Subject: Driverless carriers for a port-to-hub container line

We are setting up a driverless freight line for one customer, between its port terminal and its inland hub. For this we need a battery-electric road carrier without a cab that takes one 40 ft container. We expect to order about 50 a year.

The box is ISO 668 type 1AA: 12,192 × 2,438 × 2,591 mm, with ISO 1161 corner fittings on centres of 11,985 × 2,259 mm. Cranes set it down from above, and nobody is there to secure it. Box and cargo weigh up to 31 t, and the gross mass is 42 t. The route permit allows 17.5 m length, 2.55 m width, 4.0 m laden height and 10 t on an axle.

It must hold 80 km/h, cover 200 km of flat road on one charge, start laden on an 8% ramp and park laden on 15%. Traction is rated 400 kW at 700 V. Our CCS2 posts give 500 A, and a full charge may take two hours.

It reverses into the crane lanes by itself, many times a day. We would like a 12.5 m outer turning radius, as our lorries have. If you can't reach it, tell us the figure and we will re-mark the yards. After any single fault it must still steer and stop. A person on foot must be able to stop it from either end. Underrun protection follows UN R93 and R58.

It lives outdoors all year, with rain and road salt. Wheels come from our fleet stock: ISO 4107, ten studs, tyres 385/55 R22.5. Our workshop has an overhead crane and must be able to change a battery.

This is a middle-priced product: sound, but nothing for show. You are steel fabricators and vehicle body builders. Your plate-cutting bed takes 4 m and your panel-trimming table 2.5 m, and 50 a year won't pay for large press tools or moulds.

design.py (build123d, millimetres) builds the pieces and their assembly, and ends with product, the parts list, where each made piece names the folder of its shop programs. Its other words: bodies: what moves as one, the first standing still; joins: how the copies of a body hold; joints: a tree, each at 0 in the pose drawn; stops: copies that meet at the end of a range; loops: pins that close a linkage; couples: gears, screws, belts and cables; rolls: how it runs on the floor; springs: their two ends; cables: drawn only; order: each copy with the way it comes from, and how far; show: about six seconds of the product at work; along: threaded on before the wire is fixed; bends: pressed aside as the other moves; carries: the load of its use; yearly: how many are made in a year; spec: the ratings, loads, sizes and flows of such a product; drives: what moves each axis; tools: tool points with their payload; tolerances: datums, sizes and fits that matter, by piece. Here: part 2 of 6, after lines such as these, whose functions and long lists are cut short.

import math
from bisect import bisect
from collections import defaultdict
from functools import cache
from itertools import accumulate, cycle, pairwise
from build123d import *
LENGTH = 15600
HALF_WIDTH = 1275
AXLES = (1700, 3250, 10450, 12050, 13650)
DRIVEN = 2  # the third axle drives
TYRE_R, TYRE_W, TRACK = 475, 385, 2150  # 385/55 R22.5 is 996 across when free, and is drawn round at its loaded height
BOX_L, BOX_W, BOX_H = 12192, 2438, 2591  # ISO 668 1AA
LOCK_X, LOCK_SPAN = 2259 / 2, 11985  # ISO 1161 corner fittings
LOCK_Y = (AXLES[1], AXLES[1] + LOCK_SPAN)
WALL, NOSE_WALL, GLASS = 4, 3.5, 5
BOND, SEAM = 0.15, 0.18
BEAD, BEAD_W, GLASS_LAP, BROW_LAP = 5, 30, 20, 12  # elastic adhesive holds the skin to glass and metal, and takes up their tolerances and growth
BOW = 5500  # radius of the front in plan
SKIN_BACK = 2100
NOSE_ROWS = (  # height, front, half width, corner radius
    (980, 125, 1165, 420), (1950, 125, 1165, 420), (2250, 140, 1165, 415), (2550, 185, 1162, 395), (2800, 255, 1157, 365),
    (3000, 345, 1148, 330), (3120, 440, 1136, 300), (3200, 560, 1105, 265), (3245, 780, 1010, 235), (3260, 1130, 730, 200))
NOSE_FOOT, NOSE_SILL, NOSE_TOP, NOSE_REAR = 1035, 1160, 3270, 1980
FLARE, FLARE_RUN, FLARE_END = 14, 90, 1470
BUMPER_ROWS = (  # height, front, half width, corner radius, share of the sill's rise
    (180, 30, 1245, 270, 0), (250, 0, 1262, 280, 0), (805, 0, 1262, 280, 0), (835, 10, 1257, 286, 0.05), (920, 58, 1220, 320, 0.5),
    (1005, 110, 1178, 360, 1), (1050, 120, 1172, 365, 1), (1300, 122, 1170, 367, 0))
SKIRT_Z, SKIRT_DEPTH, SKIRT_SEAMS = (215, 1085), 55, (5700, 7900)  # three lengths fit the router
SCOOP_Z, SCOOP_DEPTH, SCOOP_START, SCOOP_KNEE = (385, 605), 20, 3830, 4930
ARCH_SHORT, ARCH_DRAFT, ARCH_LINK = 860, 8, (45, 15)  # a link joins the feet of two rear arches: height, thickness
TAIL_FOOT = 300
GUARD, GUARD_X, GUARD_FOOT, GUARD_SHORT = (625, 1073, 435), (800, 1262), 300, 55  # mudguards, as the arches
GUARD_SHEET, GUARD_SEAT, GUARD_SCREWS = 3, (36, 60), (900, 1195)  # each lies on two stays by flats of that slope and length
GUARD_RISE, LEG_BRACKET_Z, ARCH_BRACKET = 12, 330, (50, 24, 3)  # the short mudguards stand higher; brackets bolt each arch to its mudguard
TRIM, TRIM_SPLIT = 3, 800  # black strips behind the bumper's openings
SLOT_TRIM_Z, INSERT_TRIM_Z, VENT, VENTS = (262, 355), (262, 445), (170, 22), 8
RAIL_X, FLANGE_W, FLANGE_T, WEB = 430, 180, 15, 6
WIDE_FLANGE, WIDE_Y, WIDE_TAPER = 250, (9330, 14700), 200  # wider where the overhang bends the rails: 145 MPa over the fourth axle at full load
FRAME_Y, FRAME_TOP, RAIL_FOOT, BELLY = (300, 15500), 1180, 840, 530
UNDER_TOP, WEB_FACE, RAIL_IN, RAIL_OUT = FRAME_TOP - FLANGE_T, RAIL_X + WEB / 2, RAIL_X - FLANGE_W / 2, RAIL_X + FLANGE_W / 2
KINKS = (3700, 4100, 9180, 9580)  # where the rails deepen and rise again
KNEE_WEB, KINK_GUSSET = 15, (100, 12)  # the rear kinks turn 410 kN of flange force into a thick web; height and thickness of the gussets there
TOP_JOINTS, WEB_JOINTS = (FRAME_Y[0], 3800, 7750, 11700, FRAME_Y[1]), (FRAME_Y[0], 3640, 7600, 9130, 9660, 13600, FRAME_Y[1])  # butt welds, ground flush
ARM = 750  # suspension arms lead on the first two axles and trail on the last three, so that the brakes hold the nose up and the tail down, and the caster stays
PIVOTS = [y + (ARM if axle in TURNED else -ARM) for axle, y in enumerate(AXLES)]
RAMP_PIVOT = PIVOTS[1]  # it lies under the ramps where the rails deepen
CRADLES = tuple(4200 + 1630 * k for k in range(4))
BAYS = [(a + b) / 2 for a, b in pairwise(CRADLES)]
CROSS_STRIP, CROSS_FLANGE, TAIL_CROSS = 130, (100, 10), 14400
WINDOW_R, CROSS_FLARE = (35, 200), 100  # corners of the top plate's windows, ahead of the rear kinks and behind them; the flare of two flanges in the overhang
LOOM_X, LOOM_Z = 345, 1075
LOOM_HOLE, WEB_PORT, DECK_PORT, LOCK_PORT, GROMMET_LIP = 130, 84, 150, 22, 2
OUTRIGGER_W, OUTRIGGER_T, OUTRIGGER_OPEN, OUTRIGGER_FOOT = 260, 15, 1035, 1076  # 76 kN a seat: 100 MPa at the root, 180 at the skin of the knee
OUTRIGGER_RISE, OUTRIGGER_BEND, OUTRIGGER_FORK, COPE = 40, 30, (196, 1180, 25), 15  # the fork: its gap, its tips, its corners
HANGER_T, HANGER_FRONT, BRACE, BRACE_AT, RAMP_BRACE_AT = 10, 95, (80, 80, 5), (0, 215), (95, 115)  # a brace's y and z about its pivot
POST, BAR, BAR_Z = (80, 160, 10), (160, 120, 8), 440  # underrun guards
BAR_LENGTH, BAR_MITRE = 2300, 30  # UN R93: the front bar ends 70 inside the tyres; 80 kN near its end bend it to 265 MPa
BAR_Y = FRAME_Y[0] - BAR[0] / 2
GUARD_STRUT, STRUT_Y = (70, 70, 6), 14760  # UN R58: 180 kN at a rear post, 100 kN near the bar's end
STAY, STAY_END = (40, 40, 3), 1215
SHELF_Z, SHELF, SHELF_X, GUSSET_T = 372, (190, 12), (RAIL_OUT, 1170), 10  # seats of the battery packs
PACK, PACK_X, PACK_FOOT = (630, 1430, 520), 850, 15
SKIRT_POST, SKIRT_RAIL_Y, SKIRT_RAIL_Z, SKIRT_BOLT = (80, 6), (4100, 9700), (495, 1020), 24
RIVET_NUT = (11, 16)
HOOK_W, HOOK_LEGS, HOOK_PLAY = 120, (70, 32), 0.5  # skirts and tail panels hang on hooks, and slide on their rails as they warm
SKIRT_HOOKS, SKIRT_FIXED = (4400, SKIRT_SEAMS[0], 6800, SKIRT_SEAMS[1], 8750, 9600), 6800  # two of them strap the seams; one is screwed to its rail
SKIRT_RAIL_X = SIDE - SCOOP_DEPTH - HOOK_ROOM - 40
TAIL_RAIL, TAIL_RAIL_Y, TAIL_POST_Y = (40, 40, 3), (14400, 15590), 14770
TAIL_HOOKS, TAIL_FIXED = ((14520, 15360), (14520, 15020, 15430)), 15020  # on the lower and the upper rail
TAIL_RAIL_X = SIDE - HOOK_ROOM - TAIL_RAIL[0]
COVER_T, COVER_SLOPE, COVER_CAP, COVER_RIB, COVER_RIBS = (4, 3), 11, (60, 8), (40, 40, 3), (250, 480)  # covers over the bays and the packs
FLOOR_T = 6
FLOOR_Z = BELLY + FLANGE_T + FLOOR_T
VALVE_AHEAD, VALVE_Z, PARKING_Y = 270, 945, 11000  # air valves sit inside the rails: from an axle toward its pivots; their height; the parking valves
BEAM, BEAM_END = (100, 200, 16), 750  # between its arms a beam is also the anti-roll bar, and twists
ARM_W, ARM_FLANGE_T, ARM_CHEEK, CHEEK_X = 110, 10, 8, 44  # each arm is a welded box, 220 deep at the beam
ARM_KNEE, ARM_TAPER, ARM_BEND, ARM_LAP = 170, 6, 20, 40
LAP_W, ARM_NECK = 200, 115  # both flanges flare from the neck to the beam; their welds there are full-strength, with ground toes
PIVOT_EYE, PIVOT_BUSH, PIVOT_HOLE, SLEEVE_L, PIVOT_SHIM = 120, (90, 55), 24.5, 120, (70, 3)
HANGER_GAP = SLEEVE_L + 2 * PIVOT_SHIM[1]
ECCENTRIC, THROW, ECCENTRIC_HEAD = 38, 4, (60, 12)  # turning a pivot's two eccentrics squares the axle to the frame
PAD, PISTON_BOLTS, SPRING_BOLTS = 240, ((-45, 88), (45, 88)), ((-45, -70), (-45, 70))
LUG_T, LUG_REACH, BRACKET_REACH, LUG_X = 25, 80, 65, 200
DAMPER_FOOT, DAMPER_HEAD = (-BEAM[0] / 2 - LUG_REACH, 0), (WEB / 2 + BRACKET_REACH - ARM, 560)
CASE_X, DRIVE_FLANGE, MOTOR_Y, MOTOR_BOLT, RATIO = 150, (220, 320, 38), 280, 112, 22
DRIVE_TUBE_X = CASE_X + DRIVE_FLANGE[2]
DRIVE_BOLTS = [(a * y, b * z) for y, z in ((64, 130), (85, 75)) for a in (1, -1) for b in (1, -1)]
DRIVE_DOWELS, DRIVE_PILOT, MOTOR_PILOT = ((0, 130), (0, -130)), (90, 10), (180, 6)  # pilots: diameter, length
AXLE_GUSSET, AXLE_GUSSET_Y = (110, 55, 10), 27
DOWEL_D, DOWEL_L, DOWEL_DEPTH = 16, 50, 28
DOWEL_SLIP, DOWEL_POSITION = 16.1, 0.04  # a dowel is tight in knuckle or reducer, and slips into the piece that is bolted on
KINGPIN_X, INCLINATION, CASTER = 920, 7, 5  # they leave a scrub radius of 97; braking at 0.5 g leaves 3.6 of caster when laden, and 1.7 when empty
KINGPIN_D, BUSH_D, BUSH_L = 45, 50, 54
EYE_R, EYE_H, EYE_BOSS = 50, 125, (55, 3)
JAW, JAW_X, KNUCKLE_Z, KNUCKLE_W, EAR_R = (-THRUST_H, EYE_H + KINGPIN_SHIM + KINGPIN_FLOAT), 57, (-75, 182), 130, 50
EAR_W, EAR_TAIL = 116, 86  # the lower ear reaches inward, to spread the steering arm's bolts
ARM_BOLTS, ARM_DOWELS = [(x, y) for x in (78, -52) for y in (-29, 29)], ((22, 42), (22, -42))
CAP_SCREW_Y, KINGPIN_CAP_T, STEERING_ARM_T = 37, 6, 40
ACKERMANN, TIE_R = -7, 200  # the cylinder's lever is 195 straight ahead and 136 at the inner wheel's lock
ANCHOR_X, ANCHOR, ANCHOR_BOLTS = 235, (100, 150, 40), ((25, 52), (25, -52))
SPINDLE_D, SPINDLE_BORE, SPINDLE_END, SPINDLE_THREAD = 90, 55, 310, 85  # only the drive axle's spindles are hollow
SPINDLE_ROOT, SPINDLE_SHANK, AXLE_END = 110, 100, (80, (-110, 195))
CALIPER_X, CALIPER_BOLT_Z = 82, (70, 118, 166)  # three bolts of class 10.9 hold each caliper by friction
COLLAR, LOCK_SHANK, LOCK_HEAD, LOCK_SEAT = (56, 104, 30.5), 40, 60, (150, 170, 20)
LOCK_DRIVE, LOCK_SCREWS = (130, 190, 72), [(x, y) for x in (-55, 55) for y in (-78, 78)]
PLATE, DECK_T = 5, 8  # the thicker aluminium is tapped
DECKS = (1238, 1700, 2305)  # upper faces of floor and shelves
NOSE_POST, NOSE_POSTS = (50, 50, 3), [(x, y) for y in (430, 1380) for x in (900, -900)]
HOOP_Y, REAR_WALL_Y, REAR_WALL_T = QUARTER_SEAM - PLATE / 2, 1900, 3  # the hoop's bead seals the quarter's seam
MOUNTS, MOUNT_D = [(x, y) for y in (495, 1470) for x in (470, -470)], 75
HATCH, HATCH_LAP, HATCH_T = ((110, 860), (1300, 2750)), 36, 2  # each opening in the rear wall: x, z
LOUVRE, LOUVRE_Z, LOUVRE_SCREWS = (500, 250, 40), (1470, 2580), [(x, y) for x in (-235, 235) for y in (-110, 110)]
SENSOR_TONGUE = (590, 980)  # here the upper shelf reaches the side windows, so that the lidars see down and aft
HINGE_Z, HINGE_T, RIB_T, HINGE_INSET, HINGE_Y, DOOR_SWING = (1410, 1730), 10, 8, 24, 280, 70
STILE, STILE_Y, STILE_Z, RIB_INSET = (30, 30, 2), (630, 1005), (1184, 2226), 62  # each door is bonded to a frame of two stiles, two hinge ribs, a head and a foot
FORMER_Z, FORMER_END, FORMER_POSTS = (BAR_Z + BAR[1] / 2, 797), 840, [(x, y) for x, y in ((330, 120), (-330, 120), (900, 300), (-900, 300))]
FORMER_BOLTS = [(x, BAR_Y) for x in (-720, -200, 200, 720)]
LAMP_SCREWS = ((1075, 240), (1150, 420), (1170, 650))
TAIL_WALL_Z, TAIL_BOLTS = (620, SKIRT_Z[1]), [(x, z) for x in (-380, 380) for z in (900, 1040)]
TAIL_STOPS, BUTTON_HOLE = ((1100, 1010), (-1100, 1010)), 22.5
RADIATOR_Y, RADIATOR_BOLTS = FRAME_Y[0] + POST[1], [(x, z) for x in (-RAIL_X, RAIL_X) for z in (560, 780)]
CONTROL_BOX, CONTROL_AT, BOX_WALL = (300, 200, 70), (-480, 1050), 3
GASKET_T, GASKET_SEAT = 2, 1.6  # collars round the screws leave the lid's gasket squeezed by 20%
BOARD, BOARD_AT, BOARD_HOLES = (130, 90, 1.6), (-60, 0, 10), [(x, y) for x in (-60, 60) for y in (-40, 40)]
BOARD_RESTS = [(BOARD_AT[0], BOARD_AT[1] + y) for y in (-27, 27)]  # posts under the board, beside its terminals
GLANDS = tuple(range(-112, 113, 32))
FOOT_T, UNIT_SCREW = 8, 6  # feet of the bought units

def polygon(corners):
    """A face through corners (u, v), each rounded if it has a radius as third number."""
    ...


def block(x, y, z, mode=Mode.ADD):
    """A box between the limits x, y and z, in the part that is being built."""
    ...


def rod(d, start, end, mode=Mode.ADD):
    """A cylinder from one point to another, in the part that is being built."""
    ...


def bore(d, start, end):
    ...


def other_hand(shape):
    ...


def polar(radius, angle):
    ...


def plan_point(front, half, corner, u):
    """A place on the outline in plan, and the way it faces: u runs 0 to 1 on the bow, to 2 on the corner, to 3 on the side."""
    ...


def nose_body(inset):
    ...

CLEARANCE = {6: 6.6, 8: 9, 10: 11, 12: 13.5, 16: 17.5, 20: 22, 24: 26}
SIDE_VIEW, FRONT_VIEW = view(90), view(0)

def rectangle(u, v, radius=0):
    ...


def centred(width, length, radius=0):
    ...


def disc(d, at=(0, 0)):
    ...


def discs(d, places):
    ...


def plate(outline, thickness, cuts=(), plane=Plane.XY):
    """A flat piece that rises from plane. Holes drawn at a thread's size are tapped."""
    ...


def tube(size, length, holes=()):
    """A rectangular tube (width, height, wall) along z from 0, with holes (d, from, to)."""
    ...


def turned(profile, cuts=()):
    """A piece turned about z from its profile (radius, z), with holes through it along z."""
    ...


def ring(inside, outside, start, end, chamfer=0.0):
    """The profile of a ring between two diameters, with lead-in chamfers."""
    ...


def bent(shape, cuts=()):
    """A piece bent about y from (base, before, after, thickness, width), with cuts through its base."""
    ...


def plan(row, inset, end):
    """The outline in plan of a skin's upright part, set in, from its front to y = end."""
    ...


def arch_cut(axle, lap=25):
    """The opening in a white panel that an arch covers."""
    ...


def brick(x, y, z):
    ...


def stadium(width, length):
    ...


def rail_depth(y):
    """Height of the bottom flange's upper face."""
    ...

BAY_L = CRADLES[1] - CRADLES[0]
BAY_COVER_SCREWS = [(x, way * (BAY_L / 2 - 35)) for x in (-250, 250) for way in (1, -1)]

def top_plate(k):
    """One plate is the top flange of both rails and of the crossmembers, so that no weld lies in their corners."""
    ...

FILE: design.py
def make_top_plate_drive():
    return top_plate(2)


def make_top_plate_rear():
    return top_plate(3)


WEB_PORTS = [y + 200 for y in CRADLES[:3]] + [y - 220 for y in (CRADLES[3], *LOCK_Y)]
VALVE_Y = [y + math.copysign(VALVE_AHEAD, pivot - y) for y, pivot in zip(AXLES, PIVOTS)]


def web(k, thickness=WEB):
    start, end = WEB_JOINTS[k:k + 2]
    foot = [(y, rail_depth(y)) for y in (start, *(y for y in KINKS if start < y < end), end)]
    ports = [disc(WEB_PORT, (y, LOOM_Z)) for y in WEB_PORTS if start < y < end]
    ports += [disc(UNIT_SCREW, (y + along, VALVE_Z)) for y in (*VALVE_Y, PARKING_Y) if start < y < end for along, _ in unit_screws("Brake modulator")]
    return plate(polygon([*foot, (end, UNDER_TOP), (start, UNDER_TOP)]), thickness, ports, SIDE_VIEW.offset(-thickness / 2))


def make_web_front():
    return web(0)


def make_web_middle():
    return web(1)


def make_web_drive():
    return web(2)


def make_web_knee():
    return web(3, KNEE_WEB)


def make_web_rear():
    return web(4)


def make_web_tail():
    return web(5)


def kink_gusset(reach):
    """Stands on a bottom flange where that turns, and keeps it flat."""
    (height, thickness), cope = KINK_GUSSET, 12
    return plate(polygon([(cope, 0), (reach, 0), (reach, 20), (20, height), (0, height), (0, cope)]), thickness, plane=FRONT_VIEW.offset(-thickness / 2))


def make_kink_gusset():
    return kink_gusset(FLANGE_W / 2 - 10)


def make_knee_gusset():
    return kink_gusset(WIDE_FLANGE / 2 - 10)


def bottom_flange(start, end, width=FLANGE_W):
    holes = [(x, axle + y) for axle in AXLES if start < axle < end for x, y in SPRING_BOLTS]
    return plate(rectangle((-width / 2, width / 2), (start, end)), FLANGE_T, discs(CLEARANCE[12], holes), Plane.XY.offset(-FLANGE_T / 2))


def make_flange_front():
    return bottom_flange(FRAME_Y[0], KINKS[0])


def make_flange_middle():
    return bottom_flange(KINKS[1], KINKS[2])


def make_flange_rear():
    return bottom_flange(KINKS[3], FRAME_Y[1], WIDE_FLANGE)


RAMP_ANGLE = math.degrees(math.atan2(RAIL_FOOT - BELLY, KINKS[1] - KINKS[0]))
RAMP_L = math.hypot(RAIL_FOOT - BELLY, KINKS[1] - KINKS[0])
RAMP_SKEW = FLANGE_T * math.tan(math.radians(RAMP_ANGLE))


def flange_ramp(width):
    return plate(polygon([(0, 0), (RAMP_SKEW, -FLANGE_T), (RAMP_L + RAMP_SKEW, -FLANGE_T), (RAMP_L, 0)]), width, plane=SIDE_VIEW.offset(-width / 2))


def make_flange_ramp():
    return flange_ramp(FLANGE_W)


def make_rear_ramp():
    return flange_ramp(WIDE_FLANGE)


def cross_web(foot, cuts, thickness=WEB):
    half, cope = RAIL_X - WEB / 2, 15
    outline = polygon([(half - cope, foot), (half, foot + cope), (half, UNDER_TOP - cope), (half - cope, UNDER_TOP),
                       (cope - half, UNDER_TOP), (-half, UNDER_TOP - cope), (-half, foot + cope), (cope - half, foot)])
    return plate(outline, thickness, cuts, FRONT_VIEW.offset(-thickness / 2))


def loom_holes():
    return discs(LOOM_HOLE, ((LOOM_X, LOOM_Z), (-LOOM_X, LOOM_Z)))


def hose_window():
    return rectangle((-150, 150), (920, 1110), 60)


def make_cross_web():
    return cross_web(RAIL_FOOT + FLANGE_T, [*loom_holes(), hose_window()])


def make_bolster_web():
    """In a bend it carries the container's roll from one front outrigger across to the other."""
    return cross_web(RAIL_FOOT + FLANGE_T, [*loom_holes(), hose_window()], OUTRIGGER_T)


def make_end_web():
    return cross_web(RAIL_FOOT + FLANGE_T, [hose_window(), *discs(6, TAIL_BOLTS)])


def make_deep_cross_web():
    return cross_web(BELLY + FLANGE_T, [rectangle((-385, 385), (760, 1120), 40)])


def cross_flange(between, width=CROSS_FLANGE[0]):
    return plate(centred(2 * RAIL_X - between, width), CROSS_FLANGE[1], plane=Plane.XY.offset(-CROSS_FLANGE[1]))


def flared_flange(width, edges):
    """Its front edge (-1), its rear edge (1) or both sweep out to the rails' flanges, and end there in a blunt nose."""
    half, nose = RAIL_X - WIDE_FLANGE / 2, 5
    span = [way * (width / 2 + (CROSS_FLARE if way in edges else 0)) for way in (-1, 1)]
    waists = [rectangle((nose - half, half - nose), sorted((way * width / 2, way * (width / 2 + 3 * CROSS_FLARE))), CROSS_FLARE) for way in edges]
    return plate(rectangle((-half, half), span), CROSS_FLANGE[1], waists, Plane.XY.offset(-CROSS_FLANGE[1]))


def make_cross_flange():
    return cross_flange(FLANGE_W)


def make_rear_cross_flange():
    return cross_flange(WIDE_FLANGE)


def make_tail_cross_flange():
    return flared_flange(CROSS_FLANGE[0], (-1, 1))


def make_long_cross_flange():
    """Over the ramps it reaches from web to web."""
    return cross_flange(WEB)


def make_bolster_flange():
    """It carries the thrust of one outrigger's flange across to the other."""
    return cross_flange(FLANGE_W, OUTRIGGER_W)


def make_rear_bolster_flange():
    return flared_flange(OUTRIGGER_W, (-1,))


# An outrigger's flange lies on the rail's flange, rises from its edge to the knee, and runs on over the mudguard
OUTRIGGER_HEEL, OUTRIGGER_ROOT, OUTRIGGER_LOW = WEB_FACE + COPE, RAIL_FOOT + FLANGE_T + OUTRIGGER_T, OUTRIGGER_FOOT + OUTRIGGER_T
RISE_WAY, BEND_PAIR = Vector(*polar(1, OUTRIGGER_RISE)), 2 * OUTRIGGER_BEND + OUTRIGGER_T
OUTRIGGER_SLOPE = (OUTRIGGER_LOW - OUTRIGGER_ROOT - BEND_PAIR * (1 - RISE_WAY.X)) / RISE_WAY.Y
OUTRIGGER_KNEE = RAIL_OUT + BEND_PAIR * RISE_WAY.Y + OUTRIGGER_SLOPE * RISE_WAY.X
OUTRIGGER_FLANGE = (RAIL_OUT - OUTRIGGER_HEEL, [], [(OUTRIGGER_RISE, OUTRIGGER_BEND, OUTRIGGER_SLOPE), (-OUTRIGGER_RISE, OUTRIGGER_BEND, OUTRIGGER_FORK[1] - OUTRIGGER_KNEE)],
                    OUTRIGGER_T, OUTRIGGER_W)
OUTRIGGER_BASE, KNEE_CENTRE = Pos((OUTRIGGER_HEEL + RAIL_OUT) / 2, 0, RAIL_FOOT + FLANGE_T), Pos(OUTRIGGER_KNEE, 0, OUTRIGGER_FOOT - OUTRIGGER_BEND)
OUTRIGGER_RIBS = [Pos(RAIL_OUT - OUTRIGGER_T / 2, 0, OUTRIGGER_ROOT),
                  *(KNEE_CENTRE * Rot(0, -lean, 0) * Pos(way * OUTRIGGER_T / 2, 0, OUTRIGGER_BEND + OUTRIGGER_T) for lean, way in ((OUTRIGGER_RISE, -1), (0, 1)))]
LOCK_PORT_AT, CHEEK_Y = (960, (OUTRIGGER_LOW + UNDER_TOP) / 2), OUTRIGGER_W / 2 - 1.5 * OUTRIGGER_T


def make_outrigger_top():
    lock = [disc(LOCK_SHANK + 4, (LOCK_X, 0)), *discs(8, [(LOCK_X + x, y) for x, y in LOCK_SCREWS])]
    return plate(rectangle((RAIL_OUT, BOX_W / 2), (-OUTRIGGER_W / 2, OUTRIGGER_W / 2)), FLANGE_T, lock, Plane.XY.offset(UNDER_TOP))


def make_outrigger_web():
    inner, outer, reach = OUTRIGGER_BEND, OUTRIGGER_BEND + OUTRIGGER_T, math.tan(math.radians(OUTRIGGER_RISE / 2))
    outline = polygon([(WEB_FACE, OUTRIGGER_ROOT + COPE), (OUTRIGGER_HEEL, OUTRIGGER_ROOT), (RAIL_OUT + inner * reach, OUTRIGGER_ROOT, inner), (OUTRIGGER_KNEE - outer * reach, OUTRIGGER_LOW, outer),
                       (BOX_W / 2, OUTRIGGER_LOW), (BOX_W / 2, UNDER_TOP), (WEB_FACE + COPE, UNDER_TOP), (WEB_FACE, UNDER_TOP - COPE)])
    return plate(outline, OUTRIGGER_T, [disc(LOCK_PORT, LOCK_PORT_AT)], FRONT_VIEW.offset(-OUTRIGGER_T / 2))


def outrigger_fork(end):
    """The gap for the lock's drive, in a flange that ends there."""
    gap, tip, corner = OUTRIGGER_FORK
    return rectangle((end - tip + OUTRIGGER_OPEN, end + 2 * corner), (-gap / 2, gap / 2), corner)


def make_outrigger_flange():
    with BuildPart() as part:
        add(bent(OUTRIGGER_FLANGE))
        extrude(outrigger_fork(OUTRIGGER_FORK[1] - OUTRIGGER_BASE.position.X), amount=FRAME_TOP, mode=Mode.SUBTRACT)
    return part.part


def make_outrigger_rib():
    """One stands between the webs at the root and one at each end of the knee, to keep the flange flat."""
    half = CHEEK_Y - OUTRIGGER_T / 2
    return plate(rectangle((-half, half), (0, UNDER_TOP - OUTRIGGER_LOW)), OUTRIGGER_T, plane=SIDE_VIEW.offset(-OUTRIGGER_T / 2))


def under_ramp(y):
    """Height of the ramp's underside over its pivot, that far toward the axle."""
    return rail_depth(RAMP_PIVOT - y) - FLANGE_T / math.cos(math.radians(RAMP_ANGLE)) - TYRE_R


def hanger(top, toe, reach):
    outline = polygon([(-HANGER_FRONT, top(-HANGER_FRONT)), (-HANGER_FRONT, -62, 15), (toe, -62, 45), (reach, top(reach))])
    return plate(outline, HANGER_T, [disc(ECCENTRIC + 0.3, (0, THROW))], SIDE_VIEW.offset(-HANGER_T / 2))


def make_hanger():
    return hanger(lambda _: RAIL_FOOT - TYRE_R, 62, 170)


def make_ramp_hanger():
    return hanger(under_ramp, 110, 220)


ECCENTRIC_L = HANGER_T - 0.5


def make_pivot_eccentric():
    with BuildPart() as part:
        extrude(hexagon(ECCENTRIC_HEAD[0]), amount=-ECCENTRIC_HEAD[1])
        rod(ECCENTRIC, (0, 0, 0), (0, 0, ECCENTRIC_L))
        chamfer(part.edges().sort_by(Axis.Z)[-1], 0.5)
        bore(PIVOT_HOLE, (THROW, 0, -ECCENTRIC_HEAD[1]), (THROW, 0, ECCENTRIC_L))
    return part.part


HANGER_FACE_Y = HANGER_FRONT - 1.5 * HANGER_T


def hanger_face(top):
    """Closes two hanger plates to a channel, which takes the axle's side load."""
    return plate(rectangle((-HANGER_GAP / 2, HANGER_GAP / 2), (-40, top)), HANGER_T, plane=FRONT_VIEW.offset(HANGER_FACE_Y))


def make_hanger_face():
    return hanger_face(RAIL_FOOT - TYRE_R)


def make_ramp_hanger_face():
    return hanger_face(under_ramp(-HANGER_FACE_Y - HANGER_T))


def make_rail_stiffener():
    foot, cope = RAIL_FOOT + FLANGE_T, 15
    outline = polygon([(WEB_FACE, foot + cope), (WEB_FACE + cope, foot), (RAIL_OUT - 8, foot), (RAIL_OUT - 8, UNDER_TOP), (WEB_FACE + cope, UNDER_TOP), (WEB_FACE, UNDER_TOP - cope)])
    return plate(outline, WEB, plane=FRONT_VIEW.offset(-WEB / 2))


BRACE_L = 2 * (RAIL_X - HANGER_GAP / 2 - HANGER_T)


def make_hanger_brace():
    return tube(BRACE, BRACE_L)


def make_damper_lug():
    return plate(polygon([(-LUG_REACH, -48), (36, -32, 30), (36, 32, 30), (-LUG_REACH, 48)]), LUG_T, [disc(24)], SIDE_VIEW)


def make_damper_bracket():
    """Stands on a crossmember's web from flange to flange, and leads the damper's force into both."""
    low, high = (z - TYRE_R - DAMPER_HEAD[1] for z in (RAIL_FOOT + FLANGE_T, UNDER_TOP))
    back, foot, head, cope = -BRACKET_REACH, *((width - WEB) / 2 - BRACKET_REACH for width in (CROSS_FLANGE[0], CROSS_STRIP)), 12
    outline = polygon([(back, low + cope), (back + cope, low), (foot, low), (foot, -85, 60), (36, -32, 30), (36, 32, 30), (head, 75, 60), (head, high), (back + cope, high), (back, high - cope)])
    return plate(outline, LUG_T, [disc(24)], SIDE_VIEW)


POST_L = RAIL_FOOT - BAR_Z + BAR[1] / 2
POST_Y = (FRAME_Y[0] + POST[1] / 2, LENGTH - BAR[0] - POST[1] / 2)


def make_guard_post():
    heights = sorted({z - (RAIL_FOOT - POST_L) for _, z in RADIATOR_BOLTS})
    return tube(POST, POST_L, [(8, (0, POST[1] / 2, z), (0, POST[1] / 2 - POST[2], z)) for z in heights])


def front_guard_holes():
    """Along the bar from its middle, and across it: threads for the lower former."""
    radars = [(place * Pos(*screw)).position for name, place in STATIONS["former"] for screw in unit_screws(name)]
    holes = [(8, x, y) for x, y in FORMER_BOLTS] + [(11, at.X, at.Y) for at in radars] + [(22, side * x, y) for x, y in LAMP_SCREWS for side in (1, -1)]
    return [(d, x, y - BAR_Y) for d, x, y in holes if abs(y - BAR_Y) < BAR[0] / 2 - 1.5 * BAR[2] - d / 2]


def make_front_guard():
    """Its ends are mitred to the bumper's corners."""
    width, height, wall = BAR
    with BuildPart() as part:
        extrude(centred(width, height, 1.5 * wall) - centred(width - 2 * wall, height - 2 * wall, wall / 2), amount=BAR_LENGTH / 2 + width, both=True)
        for end in (1, -1):
            split(bisect_by=Plane((0, 0, end * BAR_LENGTH / 2), z_dir=(math.tan(math.radians(BAR_MITRE)), 0, -end)))
        for d, along, across in front_guard_holes():
            bore(d, (across, height / 2, along), (across, height / 2 - wall, along))
    return part.part


def make_rear_guard():
    return tube(BAR, 2 * TAIL_RAIL_X)


STRUT_RUN = (POST_Y[1] - POST[1] / 2 - STRUT_Y, RAIL_FOOT - BAR_Z)
STRUT_L, STRUT_ANGLE = math.hypot(*STRUT_RUN), math.degrees(math.atan2(*STRUT_RUN[::-1]))


def make_guard_strut():
    """Rises from a rear post, ahead of the bar, to its rail; it is mitred to both."""
    width, depth, wall = GUARD_STRUT
    with BuildPart() as part:
        extrude(Pos(0, 0, -depth) * (centred(width, depth, 1.5 * wall) - centred(width - 2 * wall, depth - 2 * wall, wall / 2)), amount=STRUT_L + 2 * depth, dir=(0, 0, 1))
        split(bisect_by=Plane((0, 0, 0), z_dir=(0, *polar(1, 90 + STRUT_ANGLE))))
        split(bisect_by=Plane((0, 0, STRUT_L), z_dir=(0, *polar(-1, STRUT_ANGLE))))
    return part.part


def make_mudguard_stay():
    return tube(STAY, STAY_END - WEB_FACE, [(RIVET_NUT[0], (0, -STAY[1] / 2, x - WEB_FACE), (0, STAY[2] - STAY[1] / 2, x - WEB_FACE)) for x in GUARD_SCREWS])


CRADLE_EDGE = SKIRT_RAIL_X - SKIRT_POST[1]
SKIRT_POST_Z, RADAR_ON_POST = (SHELF_Z, 1040), (22, 800)
COVER_PLACE = Pos(RAIL_OUT, 0, FRAME_TOP) * Rot(0, COVER_SLOPE, 0)  # the pack covers slope from the rail's edge to the skirt
COVER_REACH, CAP_REACH = (-15, 675), (60, 655)
PACK_COVER_SCREWS = [(x, y) for x in (110, 620) for y in (-18, 18)]  # about a cradle
PACK_BOLTS = [(PACK_X + x, y) for x in (-240, 240) for y in (-62, 62)]


def make_cradle():
    foot = BELLY + FLANGE_T
    run, fall = polar(1, COVER_SLOPE)
    knee = RAIL_OUT + (FLANGE_T * run - COVER_CAP[1]) / fall
    outline = polygon([(WEB_FACE, foot + 15), (WEB_FACE + 15, foot), (RAIL_OUT, foot), (RAIL_OUT, SHELF_Z), (CRADLE_EDGE, SHELF_Z), (CRADLE_EDGE, UNDER_TOP - (CRADLE_EDGE - knee) * fall / run),
                       (knee, UNDER_TOP), (WEB_FACE + 15, UNDER_TOP), (WEB_FACE, UNDER_TOP - 15)])
    return plate(outline, WEB, [polygon([(610, 470, 60), (1100, 470, 60), (1100, 985, 60), (610, 1060, 60)])], FRONT_VIEW.offset(-WEB / 2))


def make_cradle_cap():
    width, thickness = COVER_CAP
    return plate(rectangle(CAP_REACH, (-width / 2, width / 2), 5), thickness, discs(8, PACK_COVER_SCREWS), Plane.XY.offset(-thickness))


def cover_screws():
    """Where a pack cover is screwed to the cradles at its ends, about its bay."""
    return [(x, y - math.copysign(BAY_L / 2, y)) for x, y in PACK_COVER_SCREWS]


def make_pack_cover():
    return plate(rectangle(COVER_REACH, (2 - BAY_L / 2, BAY_L / 2 - 2), 10), COVER_T[1], discs(CLEARANCE[8], cover_screws()))


COVER_RIB_L = BAY_L - 130


def make_cover_rib():
    return tube(COVER_RIB, COVER_RIB_L)


def make_bay_cover():
    return plate(centred(2 * (RAIL_OUT - 20), BAY_L - 4, 10), COVER_T[0], discs(CLEARANCE[8], BAY_COVER_SCREWS))


def make_pack_seat():
    return plate(rectangle(SHELF_X, (-SHELF[0] / 2, SHELF[0] / 2), 10), SHELF[1], discs(12, PACK_BOLTS), Plane.XY.offset(SHELF_Z - SHELF[1]))


def make_seat_gusset():
    return plate(rectangle((-75, 75), (SHELF_Z - SHELF[1], BELLY)), GUSSET_T, plane=SIDE_VIEW.offset(RAIL_OUT - GUSSET_T))


def make_skirt_post():
    holes = discs(CLEARANCE[8], [(y, z) for y in (-SKIRT_BOLT, SKIRT_BOLT) for z in SKIRT_RAIL_Z])
    holes += discs(UNIT_SCREW, [(RADAR_ON_POST[0], RADAR_ON_POST[1] + z) for z, _ in unit_screws("Side radar")])
    return plate(rectangle((-SKIRT_POST[0] / 2, SKIRT_POST[0] / 2), SKIRT_POST_Z), SKIRT_POST[1], holes, SIDE_VIEW.offset(CRADLE_EDGE))


SKIRT_RAILS = ((40, 40, 4), (40 + SCOOP_DEPTH, 40, 4))


def rail(size, ends, nuts):
    """A tube that carries side panels, with holes in its inner wall for rivet nuts at those y."""
    return tube(size, ends[1] - ends[0], [(RIVET_NUT[0], (-size[0] / 2, 0, y - ends[0]), (size[2] - size[0] / 2, 0, y - ends[0])) for y in nuts])


RAIL_BOLTS = [y + way * SKIRT_BOLT for y in CRADLES for way in (1, -1)]


def make_lower_skirt_rail():
    return rail(SKIRT_RAILS[0], SKIRT_RAIL_Y, RAIL_BOLTS)


def make_upper_skirt_rail():
    return rail(SKIRT_RAILS[1], SKIRT_RAIL_Y, [*RAIL_BOLTS, SKIRT_FIXED])


TAIL_RAIL_Z = (BAR_Z, OUTRIGGER_LOW - TAIL_RAIL[1] / 2)


def make_tail_rail():
    return rail(TAIL_RAIL, TAIL_RAIL_Y, [TAIL_FIXED])


HOOK_HOLE = WALL + SKIRT_RAILS[0][1] / 2  # from its back down to the rail's middle


def hook_shape(span):
    """It lies upside down over a rail of that width; its long leg is bonded to the panel."""
    inner, outer = ([(90, WALL, leg - WALL)] for leg in HOOK_LEGS[::-1])
    return span + HOOK_PLAY - 2 * WALL, inner, outer, WALL, HOOK_W


def hook(span):
    with BuildPart() as part:
        add(bent(hook_shape(span)))
        bore(CLEARANCE[8], (0, 0, HOOK_HOLE), (-span, 0, HOOK_HOLE))
    return part.part


def make_narrow_hook():
    return hook(SKIRT_RAILS[0][0])


def make_wide_hook():
    return hook(SKIRT_RAILS[1][0])


def bay_floor(bay):
    outline = Pos(0, BAYS[bay]) * centred(2 * RAIL_X - 50, BAY_L - 30, 20)
    drains = discs(30, [(x, BAYS[bay] + y) for x in (-320, 320) for y in (-725, 725)])
    return plate(outline, FLOOR_T, drains + unit_holes(f"bay {bay}"), Plane.XY.offset(FLOOR_Z - FLOOR_T))


def make_tank_floor():
    return bay_floor(0)


def make_pump_floor():
    return bay_floor(1)


def make_inverter_floor():
    return bay_floor(2)


# ---- Mudguards, flat panels and black strips
SEAT_RUN, SEAT_DROP = polar(GUARD_SEAT[1], GUARD_SEAT[0])
GUARD_W, GUARD_FLAT, GUARD_R = GUARD_X[1] - GUARD_X[0], 2 * (GUARD[0] - GUARD[2] - SEAT_RUN), GUARD[2] - GUARD_SHEET
LONG_SWEEP, SHORT_SWEEP = ([(GUARD_SEAT[0], GUARD_R, GUARD_SEAT[1]), (angle - GUARD_SEAT[0], GUARD_R, leg)] for angle, leg in ((90, GUARD[1] - GUARD[2] - SEAT_DROP - GUARD_FOOT), (GUARD_SHORT, 10)))
MUDGUARD, SHORT_MUDGUARD = ((GUARD_FLAT, sweep, sweep, GUARD_SHEET, GUARD_W) for sweep in (LONG_SWEEP, SHORT_SWEEP))
GUARD_PLACE = Location(Plane((sum(GUARD_X) / 2, 0, GUARD[1]), (0, 1, 0), (0, 0, -1)))
GUARD_SEATS = [Pos(side * GUARD_FLAT / 2, 0, GUARD[2]) * Rot(0, -side * GUARD_SEAT[0], 0) * Pos(side * GUARD_SEAT[1] / 2, 0, -GUARD[2]) for side in (1, -1)]
GUARD_LEGS = [Pos(side * GUARD[0], 0, GUARD[1] - LEG_BRACKET_Z) * Rot(0, -side * 90, 0) for side in (1, -1)]
GUARD_HOLES = [(0, x - sum(GUARD_X) / 2) for x in GUARD_SCREWS]  # about the middle of a seat or leg; the outer one takes an arch bracket


def guard_place(axle):
    return Pos(0, 0, 0 if axle < DRIVEN else GUARD_RISE) * GUARD_PLACE


def mudguard(shape, legs=()):
    holes = [seat * hole for seat in GUARD_SEATS for hole in discs(CLEARANCE[8], GUARD_HOLES)] + [leg * disc(RIVET_NUT[0], GUARD_HOLES[1]) for leg in legs]
    with BuildPart() as part:
        add(bent(shape))
        extrude(holes, amount=10, both=True, mode=Mode.SUBTRACT)
    return part.part


def make_mudguard():
    return mudguard(MUDGUARD, GUARD_LEGS)


def make_short_mudguard():
    return mudguard(SHORT_MUDGUARD)


BRACKET_T = ARCH_BRACKET[2]
BRACKET_X = (GUARD_SCREWS[1] - 15, HALF_WIDTH - WALL - BOND - 2 * BRACKET_T)  # its flat base, up to the bend
BRACKET_SHAPE = (BRACKET_X[1] - BRACKET_X[0], [], [(90, BRACKET_T, ARCH_BRACKET[1] - 2 * BRACKET_T)], BRACKET_T, ARCH_BRACKET[0])
BRACKET_HOLE = (GUARD_SCREWS[1] - sum(BRACKET_X) / 2, 0)


def make_arch_bracket():
    return bent(BRACKET_SHAPE, [disc(CLEARANCE[8], BRACKET_HOLE)])


def between_arches(top, thickness, **lap):
    middle, reach = (AXLES[2] + AXLES[3]) / 2, 470
    outline = rectangle((middle - reach, middle + reach), (ARCH_SHORT, top)) - arch_cut(2, **lap) - arch_cut(3, **lap)
    return plate(Pos(-middle, 0) * outline, thickness, plane=SIDE_VIEW.offset(-thickness / 2))


def make_arch_infill():
    return between_arches(SKIRT_Z[1], WALL)


def make_arch_link():
    return between_arches(ARCH_SHORT + ARCH_LINK[0], ARCH_LINK[1], lap=-0.5)


def make_tail_panel():
    top = TAIL_RAIL_Z[1] + TAIL_RAIL[1] / 2 + WALL
    outline = polygon([(AXLES[4] + 330, TAIL_FOOT), (LENGTH, TAIL_FOOT + 30, 30), (LENGTH, top, 15), (AXLES[4] + 330, top)]) - arch_cut(4)
    return plate(outline, WALL, plane=SIDE_VIEW.offset(-WALL / 2))

def make_tail_wall():
    half = TAIL_RAIL_X - 3
    ports = [disc(84 if name == "Charging inlet" else 18, (place.position.X, place.position.Z)) for name, place in STATIONS["tail wall"]] + discs(BUTTON_HOLE, TAIL_STOPS)
    return plate(rectangle((-half, half), TAIL_WALL_Z, 15), DECK_T, discs(CLEARANCE[6], TAIL_BOLTS) + ports + unit_holes("tail wall"), FRONT_VIEW.offset(-FRAME_Y[1] - DECK_T))


TRIM_BOW, TRIM_CORNER = BOW - WALL - BOND - TRIM, BUMPER_ROWS[1][3] - WALL - BOND - TRIM
BUMPER_MEET = math.degrees(math.asin((BUMPER_ROWS[1][2] - BUMPER_ROWS[1][3]) / (BOW - BUMPER_ROWS[1][3])))
TRIM_ANGLE = round(math.degrees(TRIM_SPLIT / BOW), 1)
TRIM_TAB = 10
SLOT_ANGLE = TRIM_ANGLE - math.degrees((TRIM_TAB + 2) / BOW)
SLOT_TRIM = (0, [], [(2 * SLOT_ANGLE, TRIM_BOW, 0)], TRIM, SLOT_TRIM_Z[1] - SLOT_TRIM_Z[0])
INSERT_TRIM = (TRIM_TAB, [], [(BUMPER_MEET - TRIM_ANGLE - math.degrees(4 / BOW), TRIM_BOW, 4), (90 - BUMPER_MEET + math.degrees(4 / BOW), TRIM_CORNER - 0.1, 290)], TRIM, INSERT_TRIM_Z[1] - INSERT_TRIM_Z[0])
VENT_SPOTS = [((k + 0.5) * 2 * SLOT_ANGLE / VENTS, y) for k in range(VENTS) for y in (-15, 15)]  # angle along the strip, height


def make_slot_trim():
    with BuildPart() as part:
        add(bent(SLOT_TRIM))
        centre = Pos(0, 0, TRIM_BOW + TRIM)
        extrude([centre * Rot(0, -angle, 0) * Pos(0, y, -TRIM_BOW) * centred(*VENT) for angle, y in VENT_SPOTS], amount=10, both=True, mode=Mode.SUBTRACT)
    return part.part


def make_corner_insert():
    return bent(INSERT_TRIM)


# ---- Bumper carrier and nose frame, drawn where they stand
def former(z, thickness, rear, cuts):
    outline = plan(BUMPER_ROWS[1], WALL + BEAD, FORMER_END) - rectangle((-1000, 1000), (rear, SKIN_BACK), 60)
    return plate(outline, thickness, cuts, Plane.XY.offset(z))


def make_lower_former():
    lamps = discs(CLEARANCE[6], [(side * x, y) for x, y in LAMP_SCREWS for side in (1, -1)])
    posts = rectangle((-520, 520), (FRAME_Y[0] - 10, SKIN_BACK), 20)
    return former(FORMER_Z[0], DECK_T, FRAME_Y[0] + 60, [posts, *discs(CLEARANCE[8], FORMER_BOLTS), *lamps, *unit_holes("former")])


LEAD_WAY = (-100, FRAME_Y[0] + 35)  # the leads of lamps and radars rise here


def make_upper_former():
    """It reaches back to the radiator, and keeps the fans' warm air from coming round again."""
    notches = [rectangle((x - half, x + half), (FRAME_Y[0] - 10, SKIN_BACK), 10) for x, half in ((RAIL_X, POST[0] / 2 + 10), (-RAIL_X, POST[0] / 2 + 10), (LEAD_WAY[0], 25))]
    return former(FORMER_Z[1], PLATE, RADIATOR_Y - 5, notches)


def make_former_bead():
    return plate(plan(BUMPER_ROWS[1], WALL, FORMER_END) - plan(BUMPER_ROWS[1], WALL + BEAD, SKIN_BACK), DECK_T)


def make_former_post():
    return tube(NOSE_POST, FORMER_Z[1] - FORMER_Z[0] - DECK_T)


DECK_TONGUE, LIP_SWEEP = (760, 880), 200  # the decks leave a circle free round each door's hinge


def deck(level, end, cuts):
    """A floor or shelf. Its tongues reach the pillars between the face and the doors, where these are bonded to it."""
    row, glass = NOSE_ROWS[0], 670 + 80 * level
    outline = plan(row, 150 if level == 2 else 100, end)
    if level < 2:
        outline += plan(row, NOSE_WALL + BEAD, end) & rectangle((-DECK_TONGUE[1], DECK_TONGUE[1]), (0, 400))
        outline -= rectangle((-glass, glass), (0, 400)) - plan(row, 25, end)
        outline -= discs(LIP_SWEEP, [(side * HINGE.position.X, HINGE.position.Y) for side in (1, -1)])
    else:
        outline += plan(row, 20, end) & rectangle((-HALF_WIDTH, HALF_WIDTH), SENSOR_TONGUE)
    return plate(outline, DECK_T, cuts + unit_holes(f"deck {level}"), Plane.XY.offset(DECKS[level] - DECK_T))


LOOM_WAY, NOSE_EARTH = (-280, 1300), (-120, 1220)  # the looms rise through the decks here, beside the rack's earth bolt
CHILLER_AT, CHILLER_WAY, TANK_WAY = (200, 820), (200, 1170), (300, 700)
DECK_WAYS = ((LOOM_WAY, CHILLER_WAY), (LOOM_WAY, TANK_WAY), (LOOM_WAY,))


def make_deck_bead():
    band = plan(NOSE_ROWS[0], NOSE_WALL, HOOP_Y) - plan(NOSE_ROWS[0], NOSE_WALL + BEAD, SKIN_BACK)
    return plate(band & rectangle(DECK_TONGUE, (0, 400)), BEAD_W, plane=Plane.XY.offset(-BEAD_W / 2))


def make_nose_floor():
    return deck(0, REAR_WALL_Y + REAR_WALL_T + 10, [*discs(CLEARANCE[12], MOUNTS), *discs(DECK_PORT, DECK_WAYS[0]), disc(6, NOSE_EARTH)])


BOX_FEET = [(x * (CONTROL_BOX[0] / 2 + 12), y * 70) for x in (1, -1) for y in (1, -1)]
LATCH_AT = (1030, 920)
LATCH_SCREWS = [(LATCH_AT[0], LATCH_AT[1] + y) for y in (-35, 35)]
LATCH_SEATS = ((DECKS[1], 1), (DECKS[2] - DECK_T, -1))  # one magnet stands on the lower shelf, and one hangs under the upper
LATCH_HOLES = [(side * x, y) for x, y in LATCH_SCREWS for side in (1, -1)]


def make_lower_shelf():
    feet = [(CONTROL_AT[0] + x, CONTROL_AT[1] + y) for x, y in BOX_FEET]
    return deck(1, HOOP_Y, [*discs(DECK_PORT, DECK_WAYS[1]), *discs(6, feet + LATCH_HOLES)])


def make_upper_shelf():
    return deck(2, HOOP_Y, [*discs(DECK_PORT, DECK_WAYS[2]), *discs(6, LATCH_HOLES)])


def make_lower_post():
    return tube(NOSE_POST, DECKS[1] - DECK_T - DECKS[0])


def make_upper_post():
    return tube(NOSE_POST, DECKS[2] - DECK_T - DECKS[1])


FLOOR_BEAM, FLOOR_BEAM_Y = (40, 40, 3), (430, 1405)


def make_floor_beam():
    return tube(FLOOR_BEAM, 2 * NOSE_POSTS[0][0] + NOSE_POST[0])


@cache
def nose_section(inset=NOSE_WALL + BEAD):
    """Half the room inside the nose's straight rear part, as seen from the front."""
    room = nose_body(inset) & brick((0, HALF_WIDTH), (REAR_WALL_Y, NOSE_REAR), (DECKS[0], NOSE_TOP))
    return Pos(0, 0, REAR_WALL_Y) * FRONT_VIEW.to_local_coords(room.faces().filter_by(GeomType.PLANE).sort_by(Axis.Y)[0])


def make_hoop_bead():
    return plate(nose_section(NOSE_WALL) - nose_section(), BEAD_W, plane=FRONT_VIEW.offset(-BEAD_W / 2))


def make_hoop():
    window = polygon([(-100, 900), (HATCH[0][1], 900), (HATCH[0][1], 3120, 250), (-100, 3120)])
    return plate(nose_section(), PLATE, [window], FRONT_VIEW.offset(-PLATE / 2))


STOP_AT = (1000, 1500)
HATCH_EDGES = [(low - HATCH_LAP, high + HATCH_LAP) for low, high in HATCH]
HATCH_SCREWS = [(x, z) for x in (HATCH[0][0] - HATCH_LAP / 2, HATCH[0][1] + HATCH_LAP / 2) for z in (HATCH[1][0], sum(HATCH[1]) / 2, HATCH[1][1])]


def make_rear_wall():
    return plate(nose_section(), REAR_WALL_T, [disc(BUTTON_HOLE, STOP_AT), rectangle(*HATCH, 40), *discs(RIVET_NUT[0], HATCH_SCREWS)], FRONT_VIEW.offset(-REAR_WALL_T / 2))


def make_rear_hatch():
    """Air rises behind the shelves from the lower louvre to the upper one, and takes the heat of the sun and the electronics."""
    vents = [Pos(sum(HATCH[0]) / 2, z) * cut for z in LOUVRE_Z for cut in (centred(LOUVRE[0] - 60, LOUVRE[1] - 50, 10), *discs(CLEARANCE[6], LOUVRE_SCREWS))]
    return plate(rectangle(*HATCH_EDGES, 15), HATCH_T, vents + discs(CLEARANCE[8], HATCH_SCREWS), FRONT_VIEW.offset(-HATCH_T / 2))


def make_hatch_gasket():
    return plate(rectangle(*HATCH_EDGES, 15), GASKET_T, [rectangle(*HATCH, 40), *discs(CLEARANCE[8], HATCH_SCREWS)], FRONT_VIEW.offset(-GASKET_T / 2))


def hinge_frame():
    """On the left door's hinge line: x runs aft along the skin, y into the nose."""
    _, front, half, corner = NOSE_ROWS[0]
    centre = plan_point(front, half, corner, 2)[0] - Vector(corner, 0)
    angle = math.degrees(math.acos((centre.Y - HINGE_Y) / corner))
    return Pos(centre) * Rot(0, 0, angle) * Pos(0, HINGE_INSET - corner)


HINGE = hinge_frame()
RIB_BACK, STOP_HEAD = 12, 16
DOOR_STOP = (HINGE * Rot(0, 0, -DOOR_SWING) * Pos(-27, RIB_BACK + STOP_HEAD / 2)).position  # the rib's nose meets this screw's head
STRIKER_SCREWS = [(NOSE_ROWS[0][2] - 30, LATCH_AT[1] + y) for y in (-35, 35)]


def make_hinge_arm():
    (x, y), half, axis = NOSE_POSTS[0], NOSE_POST[0] / 2, HINGE.position
    nose = [(*tuple((HINGE * Pos(*corner)).position)[:2], 12) for corner in ((-13, -13), (13, -13))]
    outline = polygon([(x - half, y - half), *nose, (DOOR_STOP.X + 22, DOOR_STOP.Y + 6, 20), (x + half + 25, y - half)])
    return plate(outline, HINGE_T, [disc(8, (axis.X, axis.Y)), disc(10, (DOOR_STOP.X, DOOR_STOP.Y))], Plane.XY.offset(-HINGE_T / 2))


DOOR_FRAME_X, DOOR_FRAME_Y = NOSE_ROWS[0][2] - NOSE_WALL - BEAD, (STILE_Y[0] - STILE[1] / 2, STILE_Y[1] + STILE[1] / 2)
DOOR_FOOT_END, FOOT_BEAD_Y = 1190, (710, 1150)


def door_band(outer, inner, start):
    """A band along the left door in plan, between two depths under the skin, from that far aft of the hinge to the rear stile."""
    band = (plan(NOSE_ROWS[0], outer, DOOR_FRAME_Y[1]) - plan(NOSE_ROWS[0], inner, SKIN_BACK)) & rectangle((0, HALF_WIDTH), (0, SKIN_BACK))
    return band - HINGE * rectangle((-3000, start), (-3000, 3000))


def make_door_rib():
    axis, throat = HINGE.position, HINGE * polygon([(-100, RIB_BACK), (30, RIB_BACK), (130, 110), (-100, 110)])
    notches = [rectangle((DOOR_FRAME_X - STILE[0], HALF_WIDTH), (y - STILE[1] / 2 - 0.2, y + STILE[1] / 2 + 0.2)) for y in STILE_Y]
    outline = door_band(NOSE_WALL + BEAD, RIB_INSET, -33) - [throat, *notches]
    return plate(outline, RIB_T, [disc(10.3, (axis.X, axis.Y)), *discs(6, STRIKER_SCREWS)], Plane.XY.offset(-RIB_T / 2))


def make_door_stile():
    return tube(STILE, STILE_Z[1] - STILE_Z[0])


def make_door_head():
    return plate(rectangle((NOSE_ROWS[0][2] - RIB_INSET, DOOR_FRAME_X), DOOR_FRAME_Y, 3), RIB_T, discs(6, STRIKER_SCREWS), Plane.XY.offset(-RIB_T / 2))


def make_door_foot():
    """It reaches out into the flare, and aft into the door's heel."""
    return plate(rectangle((DOOR_FRAME_X - STILE[0], DOOR_FRAME_X + FLARE), (DOOR_FRAME_Y[0], DOOR_FOOT_END), 3), RIB_T, plane=Plane.XY.offset(-RIB_T / 2))


@cache
def make_door_bead_left():
    across, ribs, top = (DOOR_FRAME_X, DOOR_FRAME_X + BEAD), [z + HINGE_T / 2 for z in HINGE_Z], STILE_Z[1] + RIB_T
    with BuildPart() as part:
        extrude([Pos(0, 0, z) * door_band(NOSE_WALL, NOSE_WALL + BEAD, -20).face() for z in ribs], amount=RIB_T, dir=(0, 0, 1))
        for y in STILE_Y:
            block(across, (y - STILE[1] / 2, y + STILE[1] / 2), (ribs[0], top))
        block(across, DOOR_FRAME_Y, (STILE_Z[1], top))
    return part.part


def make_door_bead_right():
    return other_hand(make_door_bead_left())


def make_foot_bead():
    return plate(rectangle((DOOR_FRAME_X + FLARE, DOOR_FRAME_X + FLARE + BEAD), FOOT_BEAD_Y), RIB_T, plane=Plane.XY.offset(-RIB_T / 2))


LID_SCREWS = [(x * (CONTROL_BOX[0] / 2 - 8), y * (CONTROL_BOX[1] / 2 - 8)) for x in (1, -1) for y in (1, -1)]
BOARD_SCREWS = [(BOARD_AT[0] + x, BOARD_AT[1] + y) for x, y in BOARD_HOLES]
CONTROLLER_SCREWS = [(80, y) for y in (-62, 62)]
GLAND_Z = 45


def make_control_box():
    (width, length, height), wall = CONTROL_BOX, BOX_WALL
    with BuildPart() as part:
        extrude(centred(width, length, 8), amount=height)
        extrude([Pos(x, y) * centred(30, 24, 5) for x, y in BOX_FEET], amount=FOOT_T)
        extrude(Pos(0, 0, wall) * centred(width - 2 * wall, length - 2 * wall, 5), amount=height, mode=Mode.SUBTRACT)
        extrude(discs(13, LID_SCREWS), amount=height)
        extrude(discs(6, LID_SCREWS), amount=height + GASKET_SEAT)
        extrude(discs(8, BOARD_SCREWS + BOARD_RESTS) + discs(11, CONTROLLER_SCREWS), amount=BOARD_AT[2])
        extrude([Pos(0, 0, 1.5) * hole for hole in discs(2.3, BOARD_SCREWS + CONTROLLER_SCREWS)], amount=BOARD_AT[2], mode=Mode.SUBTRACT)
        extrude([Pos(0, 0, height - 8) * hole for hole in discs(2.3, LID_SCREWS)], amount=10, mode=Mode.SUBTRACT)
        extrude(discs(CLEARANCE[6], BOX_FEET), amount=FOOT_T, mode=Mode.SUBTRACT)
        for x in GLANDS:
            bore(12.5, (x, length / 2, GLAND_Z), (x, length / 2 - wall, GLAND_Z))
    return part.part


def make_lid_gasket():
    width, length, _ = CONTROL_BOX
    x, y, corner = width / 2 - 7, length / 2 - 7, 18
    opening = polygon([(x, y - corner), (x - corner, y), (corner - x, y), (-x, y - corner), (-x, corner - y), (corner - x, -y), (x - corner, -y), (x, corner - y)])
    return plate(centred(width, length, 8), GASKET_T, [opening, *discs(6.5, LID_SCREWS)])


def make_control_lid():
    return plate(centred(*CONTROL_BOX[:2], 8), 2, discs(3.4, LID_SCREWS))


def make_stop_board():
    return plate(centred(*BOARD[:2]), BOARD[2], discs(3.2, BOARD_HOLES))


# ---- Axle beams and suspension
def make_axle_beam():
    return tube(BEAM, 2 * BEAM_END)


END_X = (SPINDLE_ROOT - AXLE_END[0], SPINDLE_ROOT)
DRIVE_TUBE_L, FLANGE_BORE = KINGPIN_X + END_X[0] - DRIVE_TUBE_X, 70
DOWEL_SLOT = 20  # the pilot centres the flange, so its dowels stand in radial slots and only keep it from turning


def make_axle_tube():
    return tube(BEAM, DRIVE_TUBE_L)


def axle_flange(thickness):
    return plate(centred(*DRIVE_FLANGE[:2], 30), thickness, [disc(FLANGE_BORE), *discs(CLEARANCE[20], DRIVE_BOLTS)], Plane.XY.offset(-thickness))


def make_axle_flange():
    """The tube is welded to its upper face; the lower one is milled, and centred on the reducer's pilot."""
    thickness = DRIVE_FLANGE[2]
    with BuildPart() as part:
        add(axle_flange(thickness))
        bore(DRIVE_PILOT[0], (0, 0, -thickness), (0, 0, DRIVE_PILOT[1] + 2 - thickness))
        extrude([Pos(*at) * stadium(DOWEL_SLIP, DOWEL_SLOT) for at in DRIVE_DOWELS], amount=thickness, dir=DOWN, mode=Mode.SUBTRACT)
    return part.part


def make_axle_gusset():
    (length, height, thickness), cope = AXLE_GUSSET, 12
    return plate(polygon([(cope, 0), (length, 0), (length, 6), (12, height), (0, height), (0, cope)]), thickness, plane=Plane.XY.offset(-thickness / 2))


# An arm's flanges lap the beam, and converge from their knee to the pivot's eye
ARM_CORNER = Vector(ARM_KNEE + ARM_BEND * math.tan(math.radians(ARM_TAPER / 2)), BEAM[1] / 2)  # ahead of the axle, above it
ARM_WAY = Vector(*polar(1, -ARM_TAPER))
TO_PIVOT = Vector(ARM, 0) - ARM_CORNER
ARM_SLOPE = TO_PIVOT.dot(ARM_WAY) - math.sqrt((PIVOT_EYE / 2) ** 2 - TO_PIVOT.cross(ARM_WAY).length ** 2)
ARM_FLANGE, SPRING_PAD = ((ARM_KNEE + lap, [], [(ARM_TAPER, ARM_BEND, ARM_SLOPE + ARM_KNEE - ARM_CORNER.X)], ARM_FLANGE_T, width) for lap, width in ((ARM_LAP, LAP_W), (PAD / 2, PAD)))
LAP_AXLE, PAD_AXLE = ((lap - ARM_KNEE) / 2 for lap in (ARM_LAP, PAD / 2))  # where the axle's centre lies along the lower flange, and along the pad
PAD_HOLES = [(PAD_AXLE - y, x) for x, y in PISTON_BOLTS]
PIVOT_SEAT = PIVOT_BUSH[0] - 0.1
EYE_TUBE = ring(PIVOT_SEAT, PIVOT_EYE, -ARM_W / 2, ARM_W / 2, 1)


def make_suspension_arm():
    """A cheek of the arm, notched to the beam and to the eye."""
    end = ARM_CORNER + ARM_WAY * ARM_SLOPE
    upper = [(6 - BEAM[0] / 2, BEAM[1] / 2), (-ARM_CORNER.X, ARM_CORNER.Y, ARM_BEND), (-end.X, end.Y)]
    outline = polygon(upper + [(y, -z, *radius) for y, z, *radius in reversed(upper)])
    return plate(outline - centred(*BEAM[:2], 1.5 * BEAM[2]) - disc(PIVOT_EYE, (-ARM, 0)), ARM_CHEEK, plane=SIDE_VIEW.offset(-ARM_CHEEK / 2))


def lap_outline():
    """The arm's lower flange, which spreads its pull along the beam."""
    half = [(-ARM_LAP, LAP_W / 2, 20), (30, LAP_W / 2, 60), (ARM_NECK, ARM_W / 2, 200), (ARM, ARM_W / 2)]
    return Pos(LAP_AXLE, 0) * polygon(half + [(x, -y, *radius) for x, y, *radius in reversed(half)])


def make_arm_flange():
    with BuildPart() as part:
        add(bent(ARM_FLANGE))
        extrude(lap_outline(), amount=BEAM[1], both=True, mode=Mode.INTERSECT)
    return part.part


def pad_outline():
    """The air spring's seat, and the tail that is the arm's upper flange."""
    half = [(-PAD / 2, PAD / 2, 40), (50, PAD / 2, 60), (ARM_NECK, ARM_W / 2, 120), (ARM, ARM_W / 2)]
    return Pos(PAD_AXLE, 0) * polygon(half + [(x, -y, *radius) for x, y, *radius in reversed(half)])


def make_spring_pad():
    with BuildPart() as part:
        add(bent(SPRING_PAD, discs(CLEARANCE[12], PAD_HOLES)))
        extrude(pad_outline(), amount=BEAM[1], both=True, mode=Mode.INTERSECT)
    return part.part


def make_pivot_eye():
    return turned(EYE_TUBE)


def make_cylinder_anchor():
    return plate(centred(*ANCHOR[:2], 10), ANCHOR[2], discs(20, ANCHOR_BOLTS))


# ---- Steering
LEAN, ON_SPINDLE = Rot(0, -INCLINATION, 0), Rot(0, INCLINATION, 0)  # the kingpin's frame in the wheel end's, and the other way round
KINGPIN_CAP_SCREWS = [(0, y) for y in (-CAP_SCREW_Y, CAP_SCREW_Y)]
JAW_CORNER, BOLT_THREAD, CAP_THREAD = 10, 45, 18
TIE_PIN = polar(TIE_R, 90 + ACKERMANN)


def slant(across, z):
    """Where a face that is square to the spindle, at that distance out from the kingpin, passes the height z."""
    return across / math.cos(math.radians(INCLINATION)) + z * math.tan(math.radians(INCLINATION))


def eye_side(stock=0):
    """The gooseneck from the beam's end up to the bosses round the kingpin, as seen from the front."""
    (boss, proud), neck, foot = EYE_BOSS, BEAM_END - KINGPIN_X, -85
    low, high, nose = -stock, EYE_H + stock, EYE_R + stock
    return polygon([(nose, low), (nose, high), (-boss, high), (-boss, EYE_H - proud), (slant(neck, EYE_H - proud), EYE_H - proud), (slant(neck, foot), foot),
                    (-168, foot), (-100, proud, 40), (-boss, proud), (-boss, low)])


def make_kingpin_eye():
    with BuildPart() as part:
        extrude(Plane.XZ * eye_side(), amount=EYE_R, both=True)
        fillet(part.edges().filter_by(Axis.Z).group_by(Axis.X)[-1], EYE_R - 1)
        bore(KINGPIN_D, (0, 0, 0), (0, 0, EYE_H))
    return part.part


def caliper_holes(place=Location()):
    for side in (1, -1):
        for z in CALIPER_BOLT_Z:
            bore(24, *((place * Pos(CALIPER_X, side * y, z)).position for y in (KNUCKLE_W / 2, KNUCKLE_W / 2 - BOLT_THREAD)))


def knuckle_plan(stock=0):
    """The fork from above, with that much stock on the caliper's seats."""
    half, ear, beyond, neck = KNUCKLE_W / 2 + stock, EAR_W / 2, 2 * SPINDLE_ROOT, 10
    seat = neck + (JAW_X - 2 * neck) * (half - ear) / (half - stock - ear)
    return polygon([(beyond, -half), (beyond, half), (seat, half, 20), (neck, ear, 20), (2 - EAR_TAIL, ear, 35), (-EAR_TAIL, 0), (2 - EAR_TAIL, -ear, 35),
                    (neck, -ear, 20), (seat, -half, 20)])


def knuckle_side():
    """Corners (x, z) of the fork as seen from the front, from the top of its outer face round by the jaw."""
    (low, high), beyond = KNUCKLE_Z, -EAR_TAIL - 20
    return [(slant(SPINDLE_ROOT, high), high), (-EAR_R, high), (-EAR_R, JAW[1]), (JAW_X, JAW[1], JAW_CORNER), (JAW_X, JAW[0], JAW_CORNER), (beyond, JAW[0]),
            (beyond, low), (slant(SPINDLE_ROOT, low), low)]


def make_knuckle():
    """Fork and spindle are one piece."""
    low, high = KNUCKLE_Z
    with BuildPart() as part:
        extrude(Pos(0, 0, low) * knuckle_plan(), amount=high - low)
        extrude(Plane.XZ * polygon(knuckle_side()), amount=KNUCKLE_W, both=True, mode=Mode.INTERSECT)
        add(ON_SPINDLE * Rot(0, 90, 0) * turned([(0, SPINDLE_ROOT), *STUB_ROOT, *SPINDLE_NOSE, (0, SPINDLE_END)]))
        bore(BUSH_D, (0, 0, low), (0, 0, high))
        caliper_holes(ON_SPINDLE)
        for d, places, depth in ((24, ARM_BOLTS, BOLT_THREAD), (DOWEL_D, ARM_DOWELS, DOWEL_DEPTH)):
            extrude([Pos(0, 0, low) * hole for hole in discs(d, places)], amount=depth, mode=Mode.SUBTRACT)
        for x, y in KINGPIN_CAP_SCREWS:
            bore(8, (x, y, high), (x, y, high - CAP_THREAD))
    return part.part


def make_axle_end():
    with BuildPart() as part:
        block(END_X, (-KNUCKLE_W / 2, KNUCKLE_W / 2), AXLE_END[1])
        bore(SPINDLE_SHANK, (END_X[0], 0, 0), (END_X[1], 0, 0))
        caliper_holes()
    return part.part


KINGPIN_Z, KINGPIN_R = (KNUCKLE_Z[0] + 2, KNUCKLE_Z[1] - 4), (KINGPIN_D + 0.04) / 2
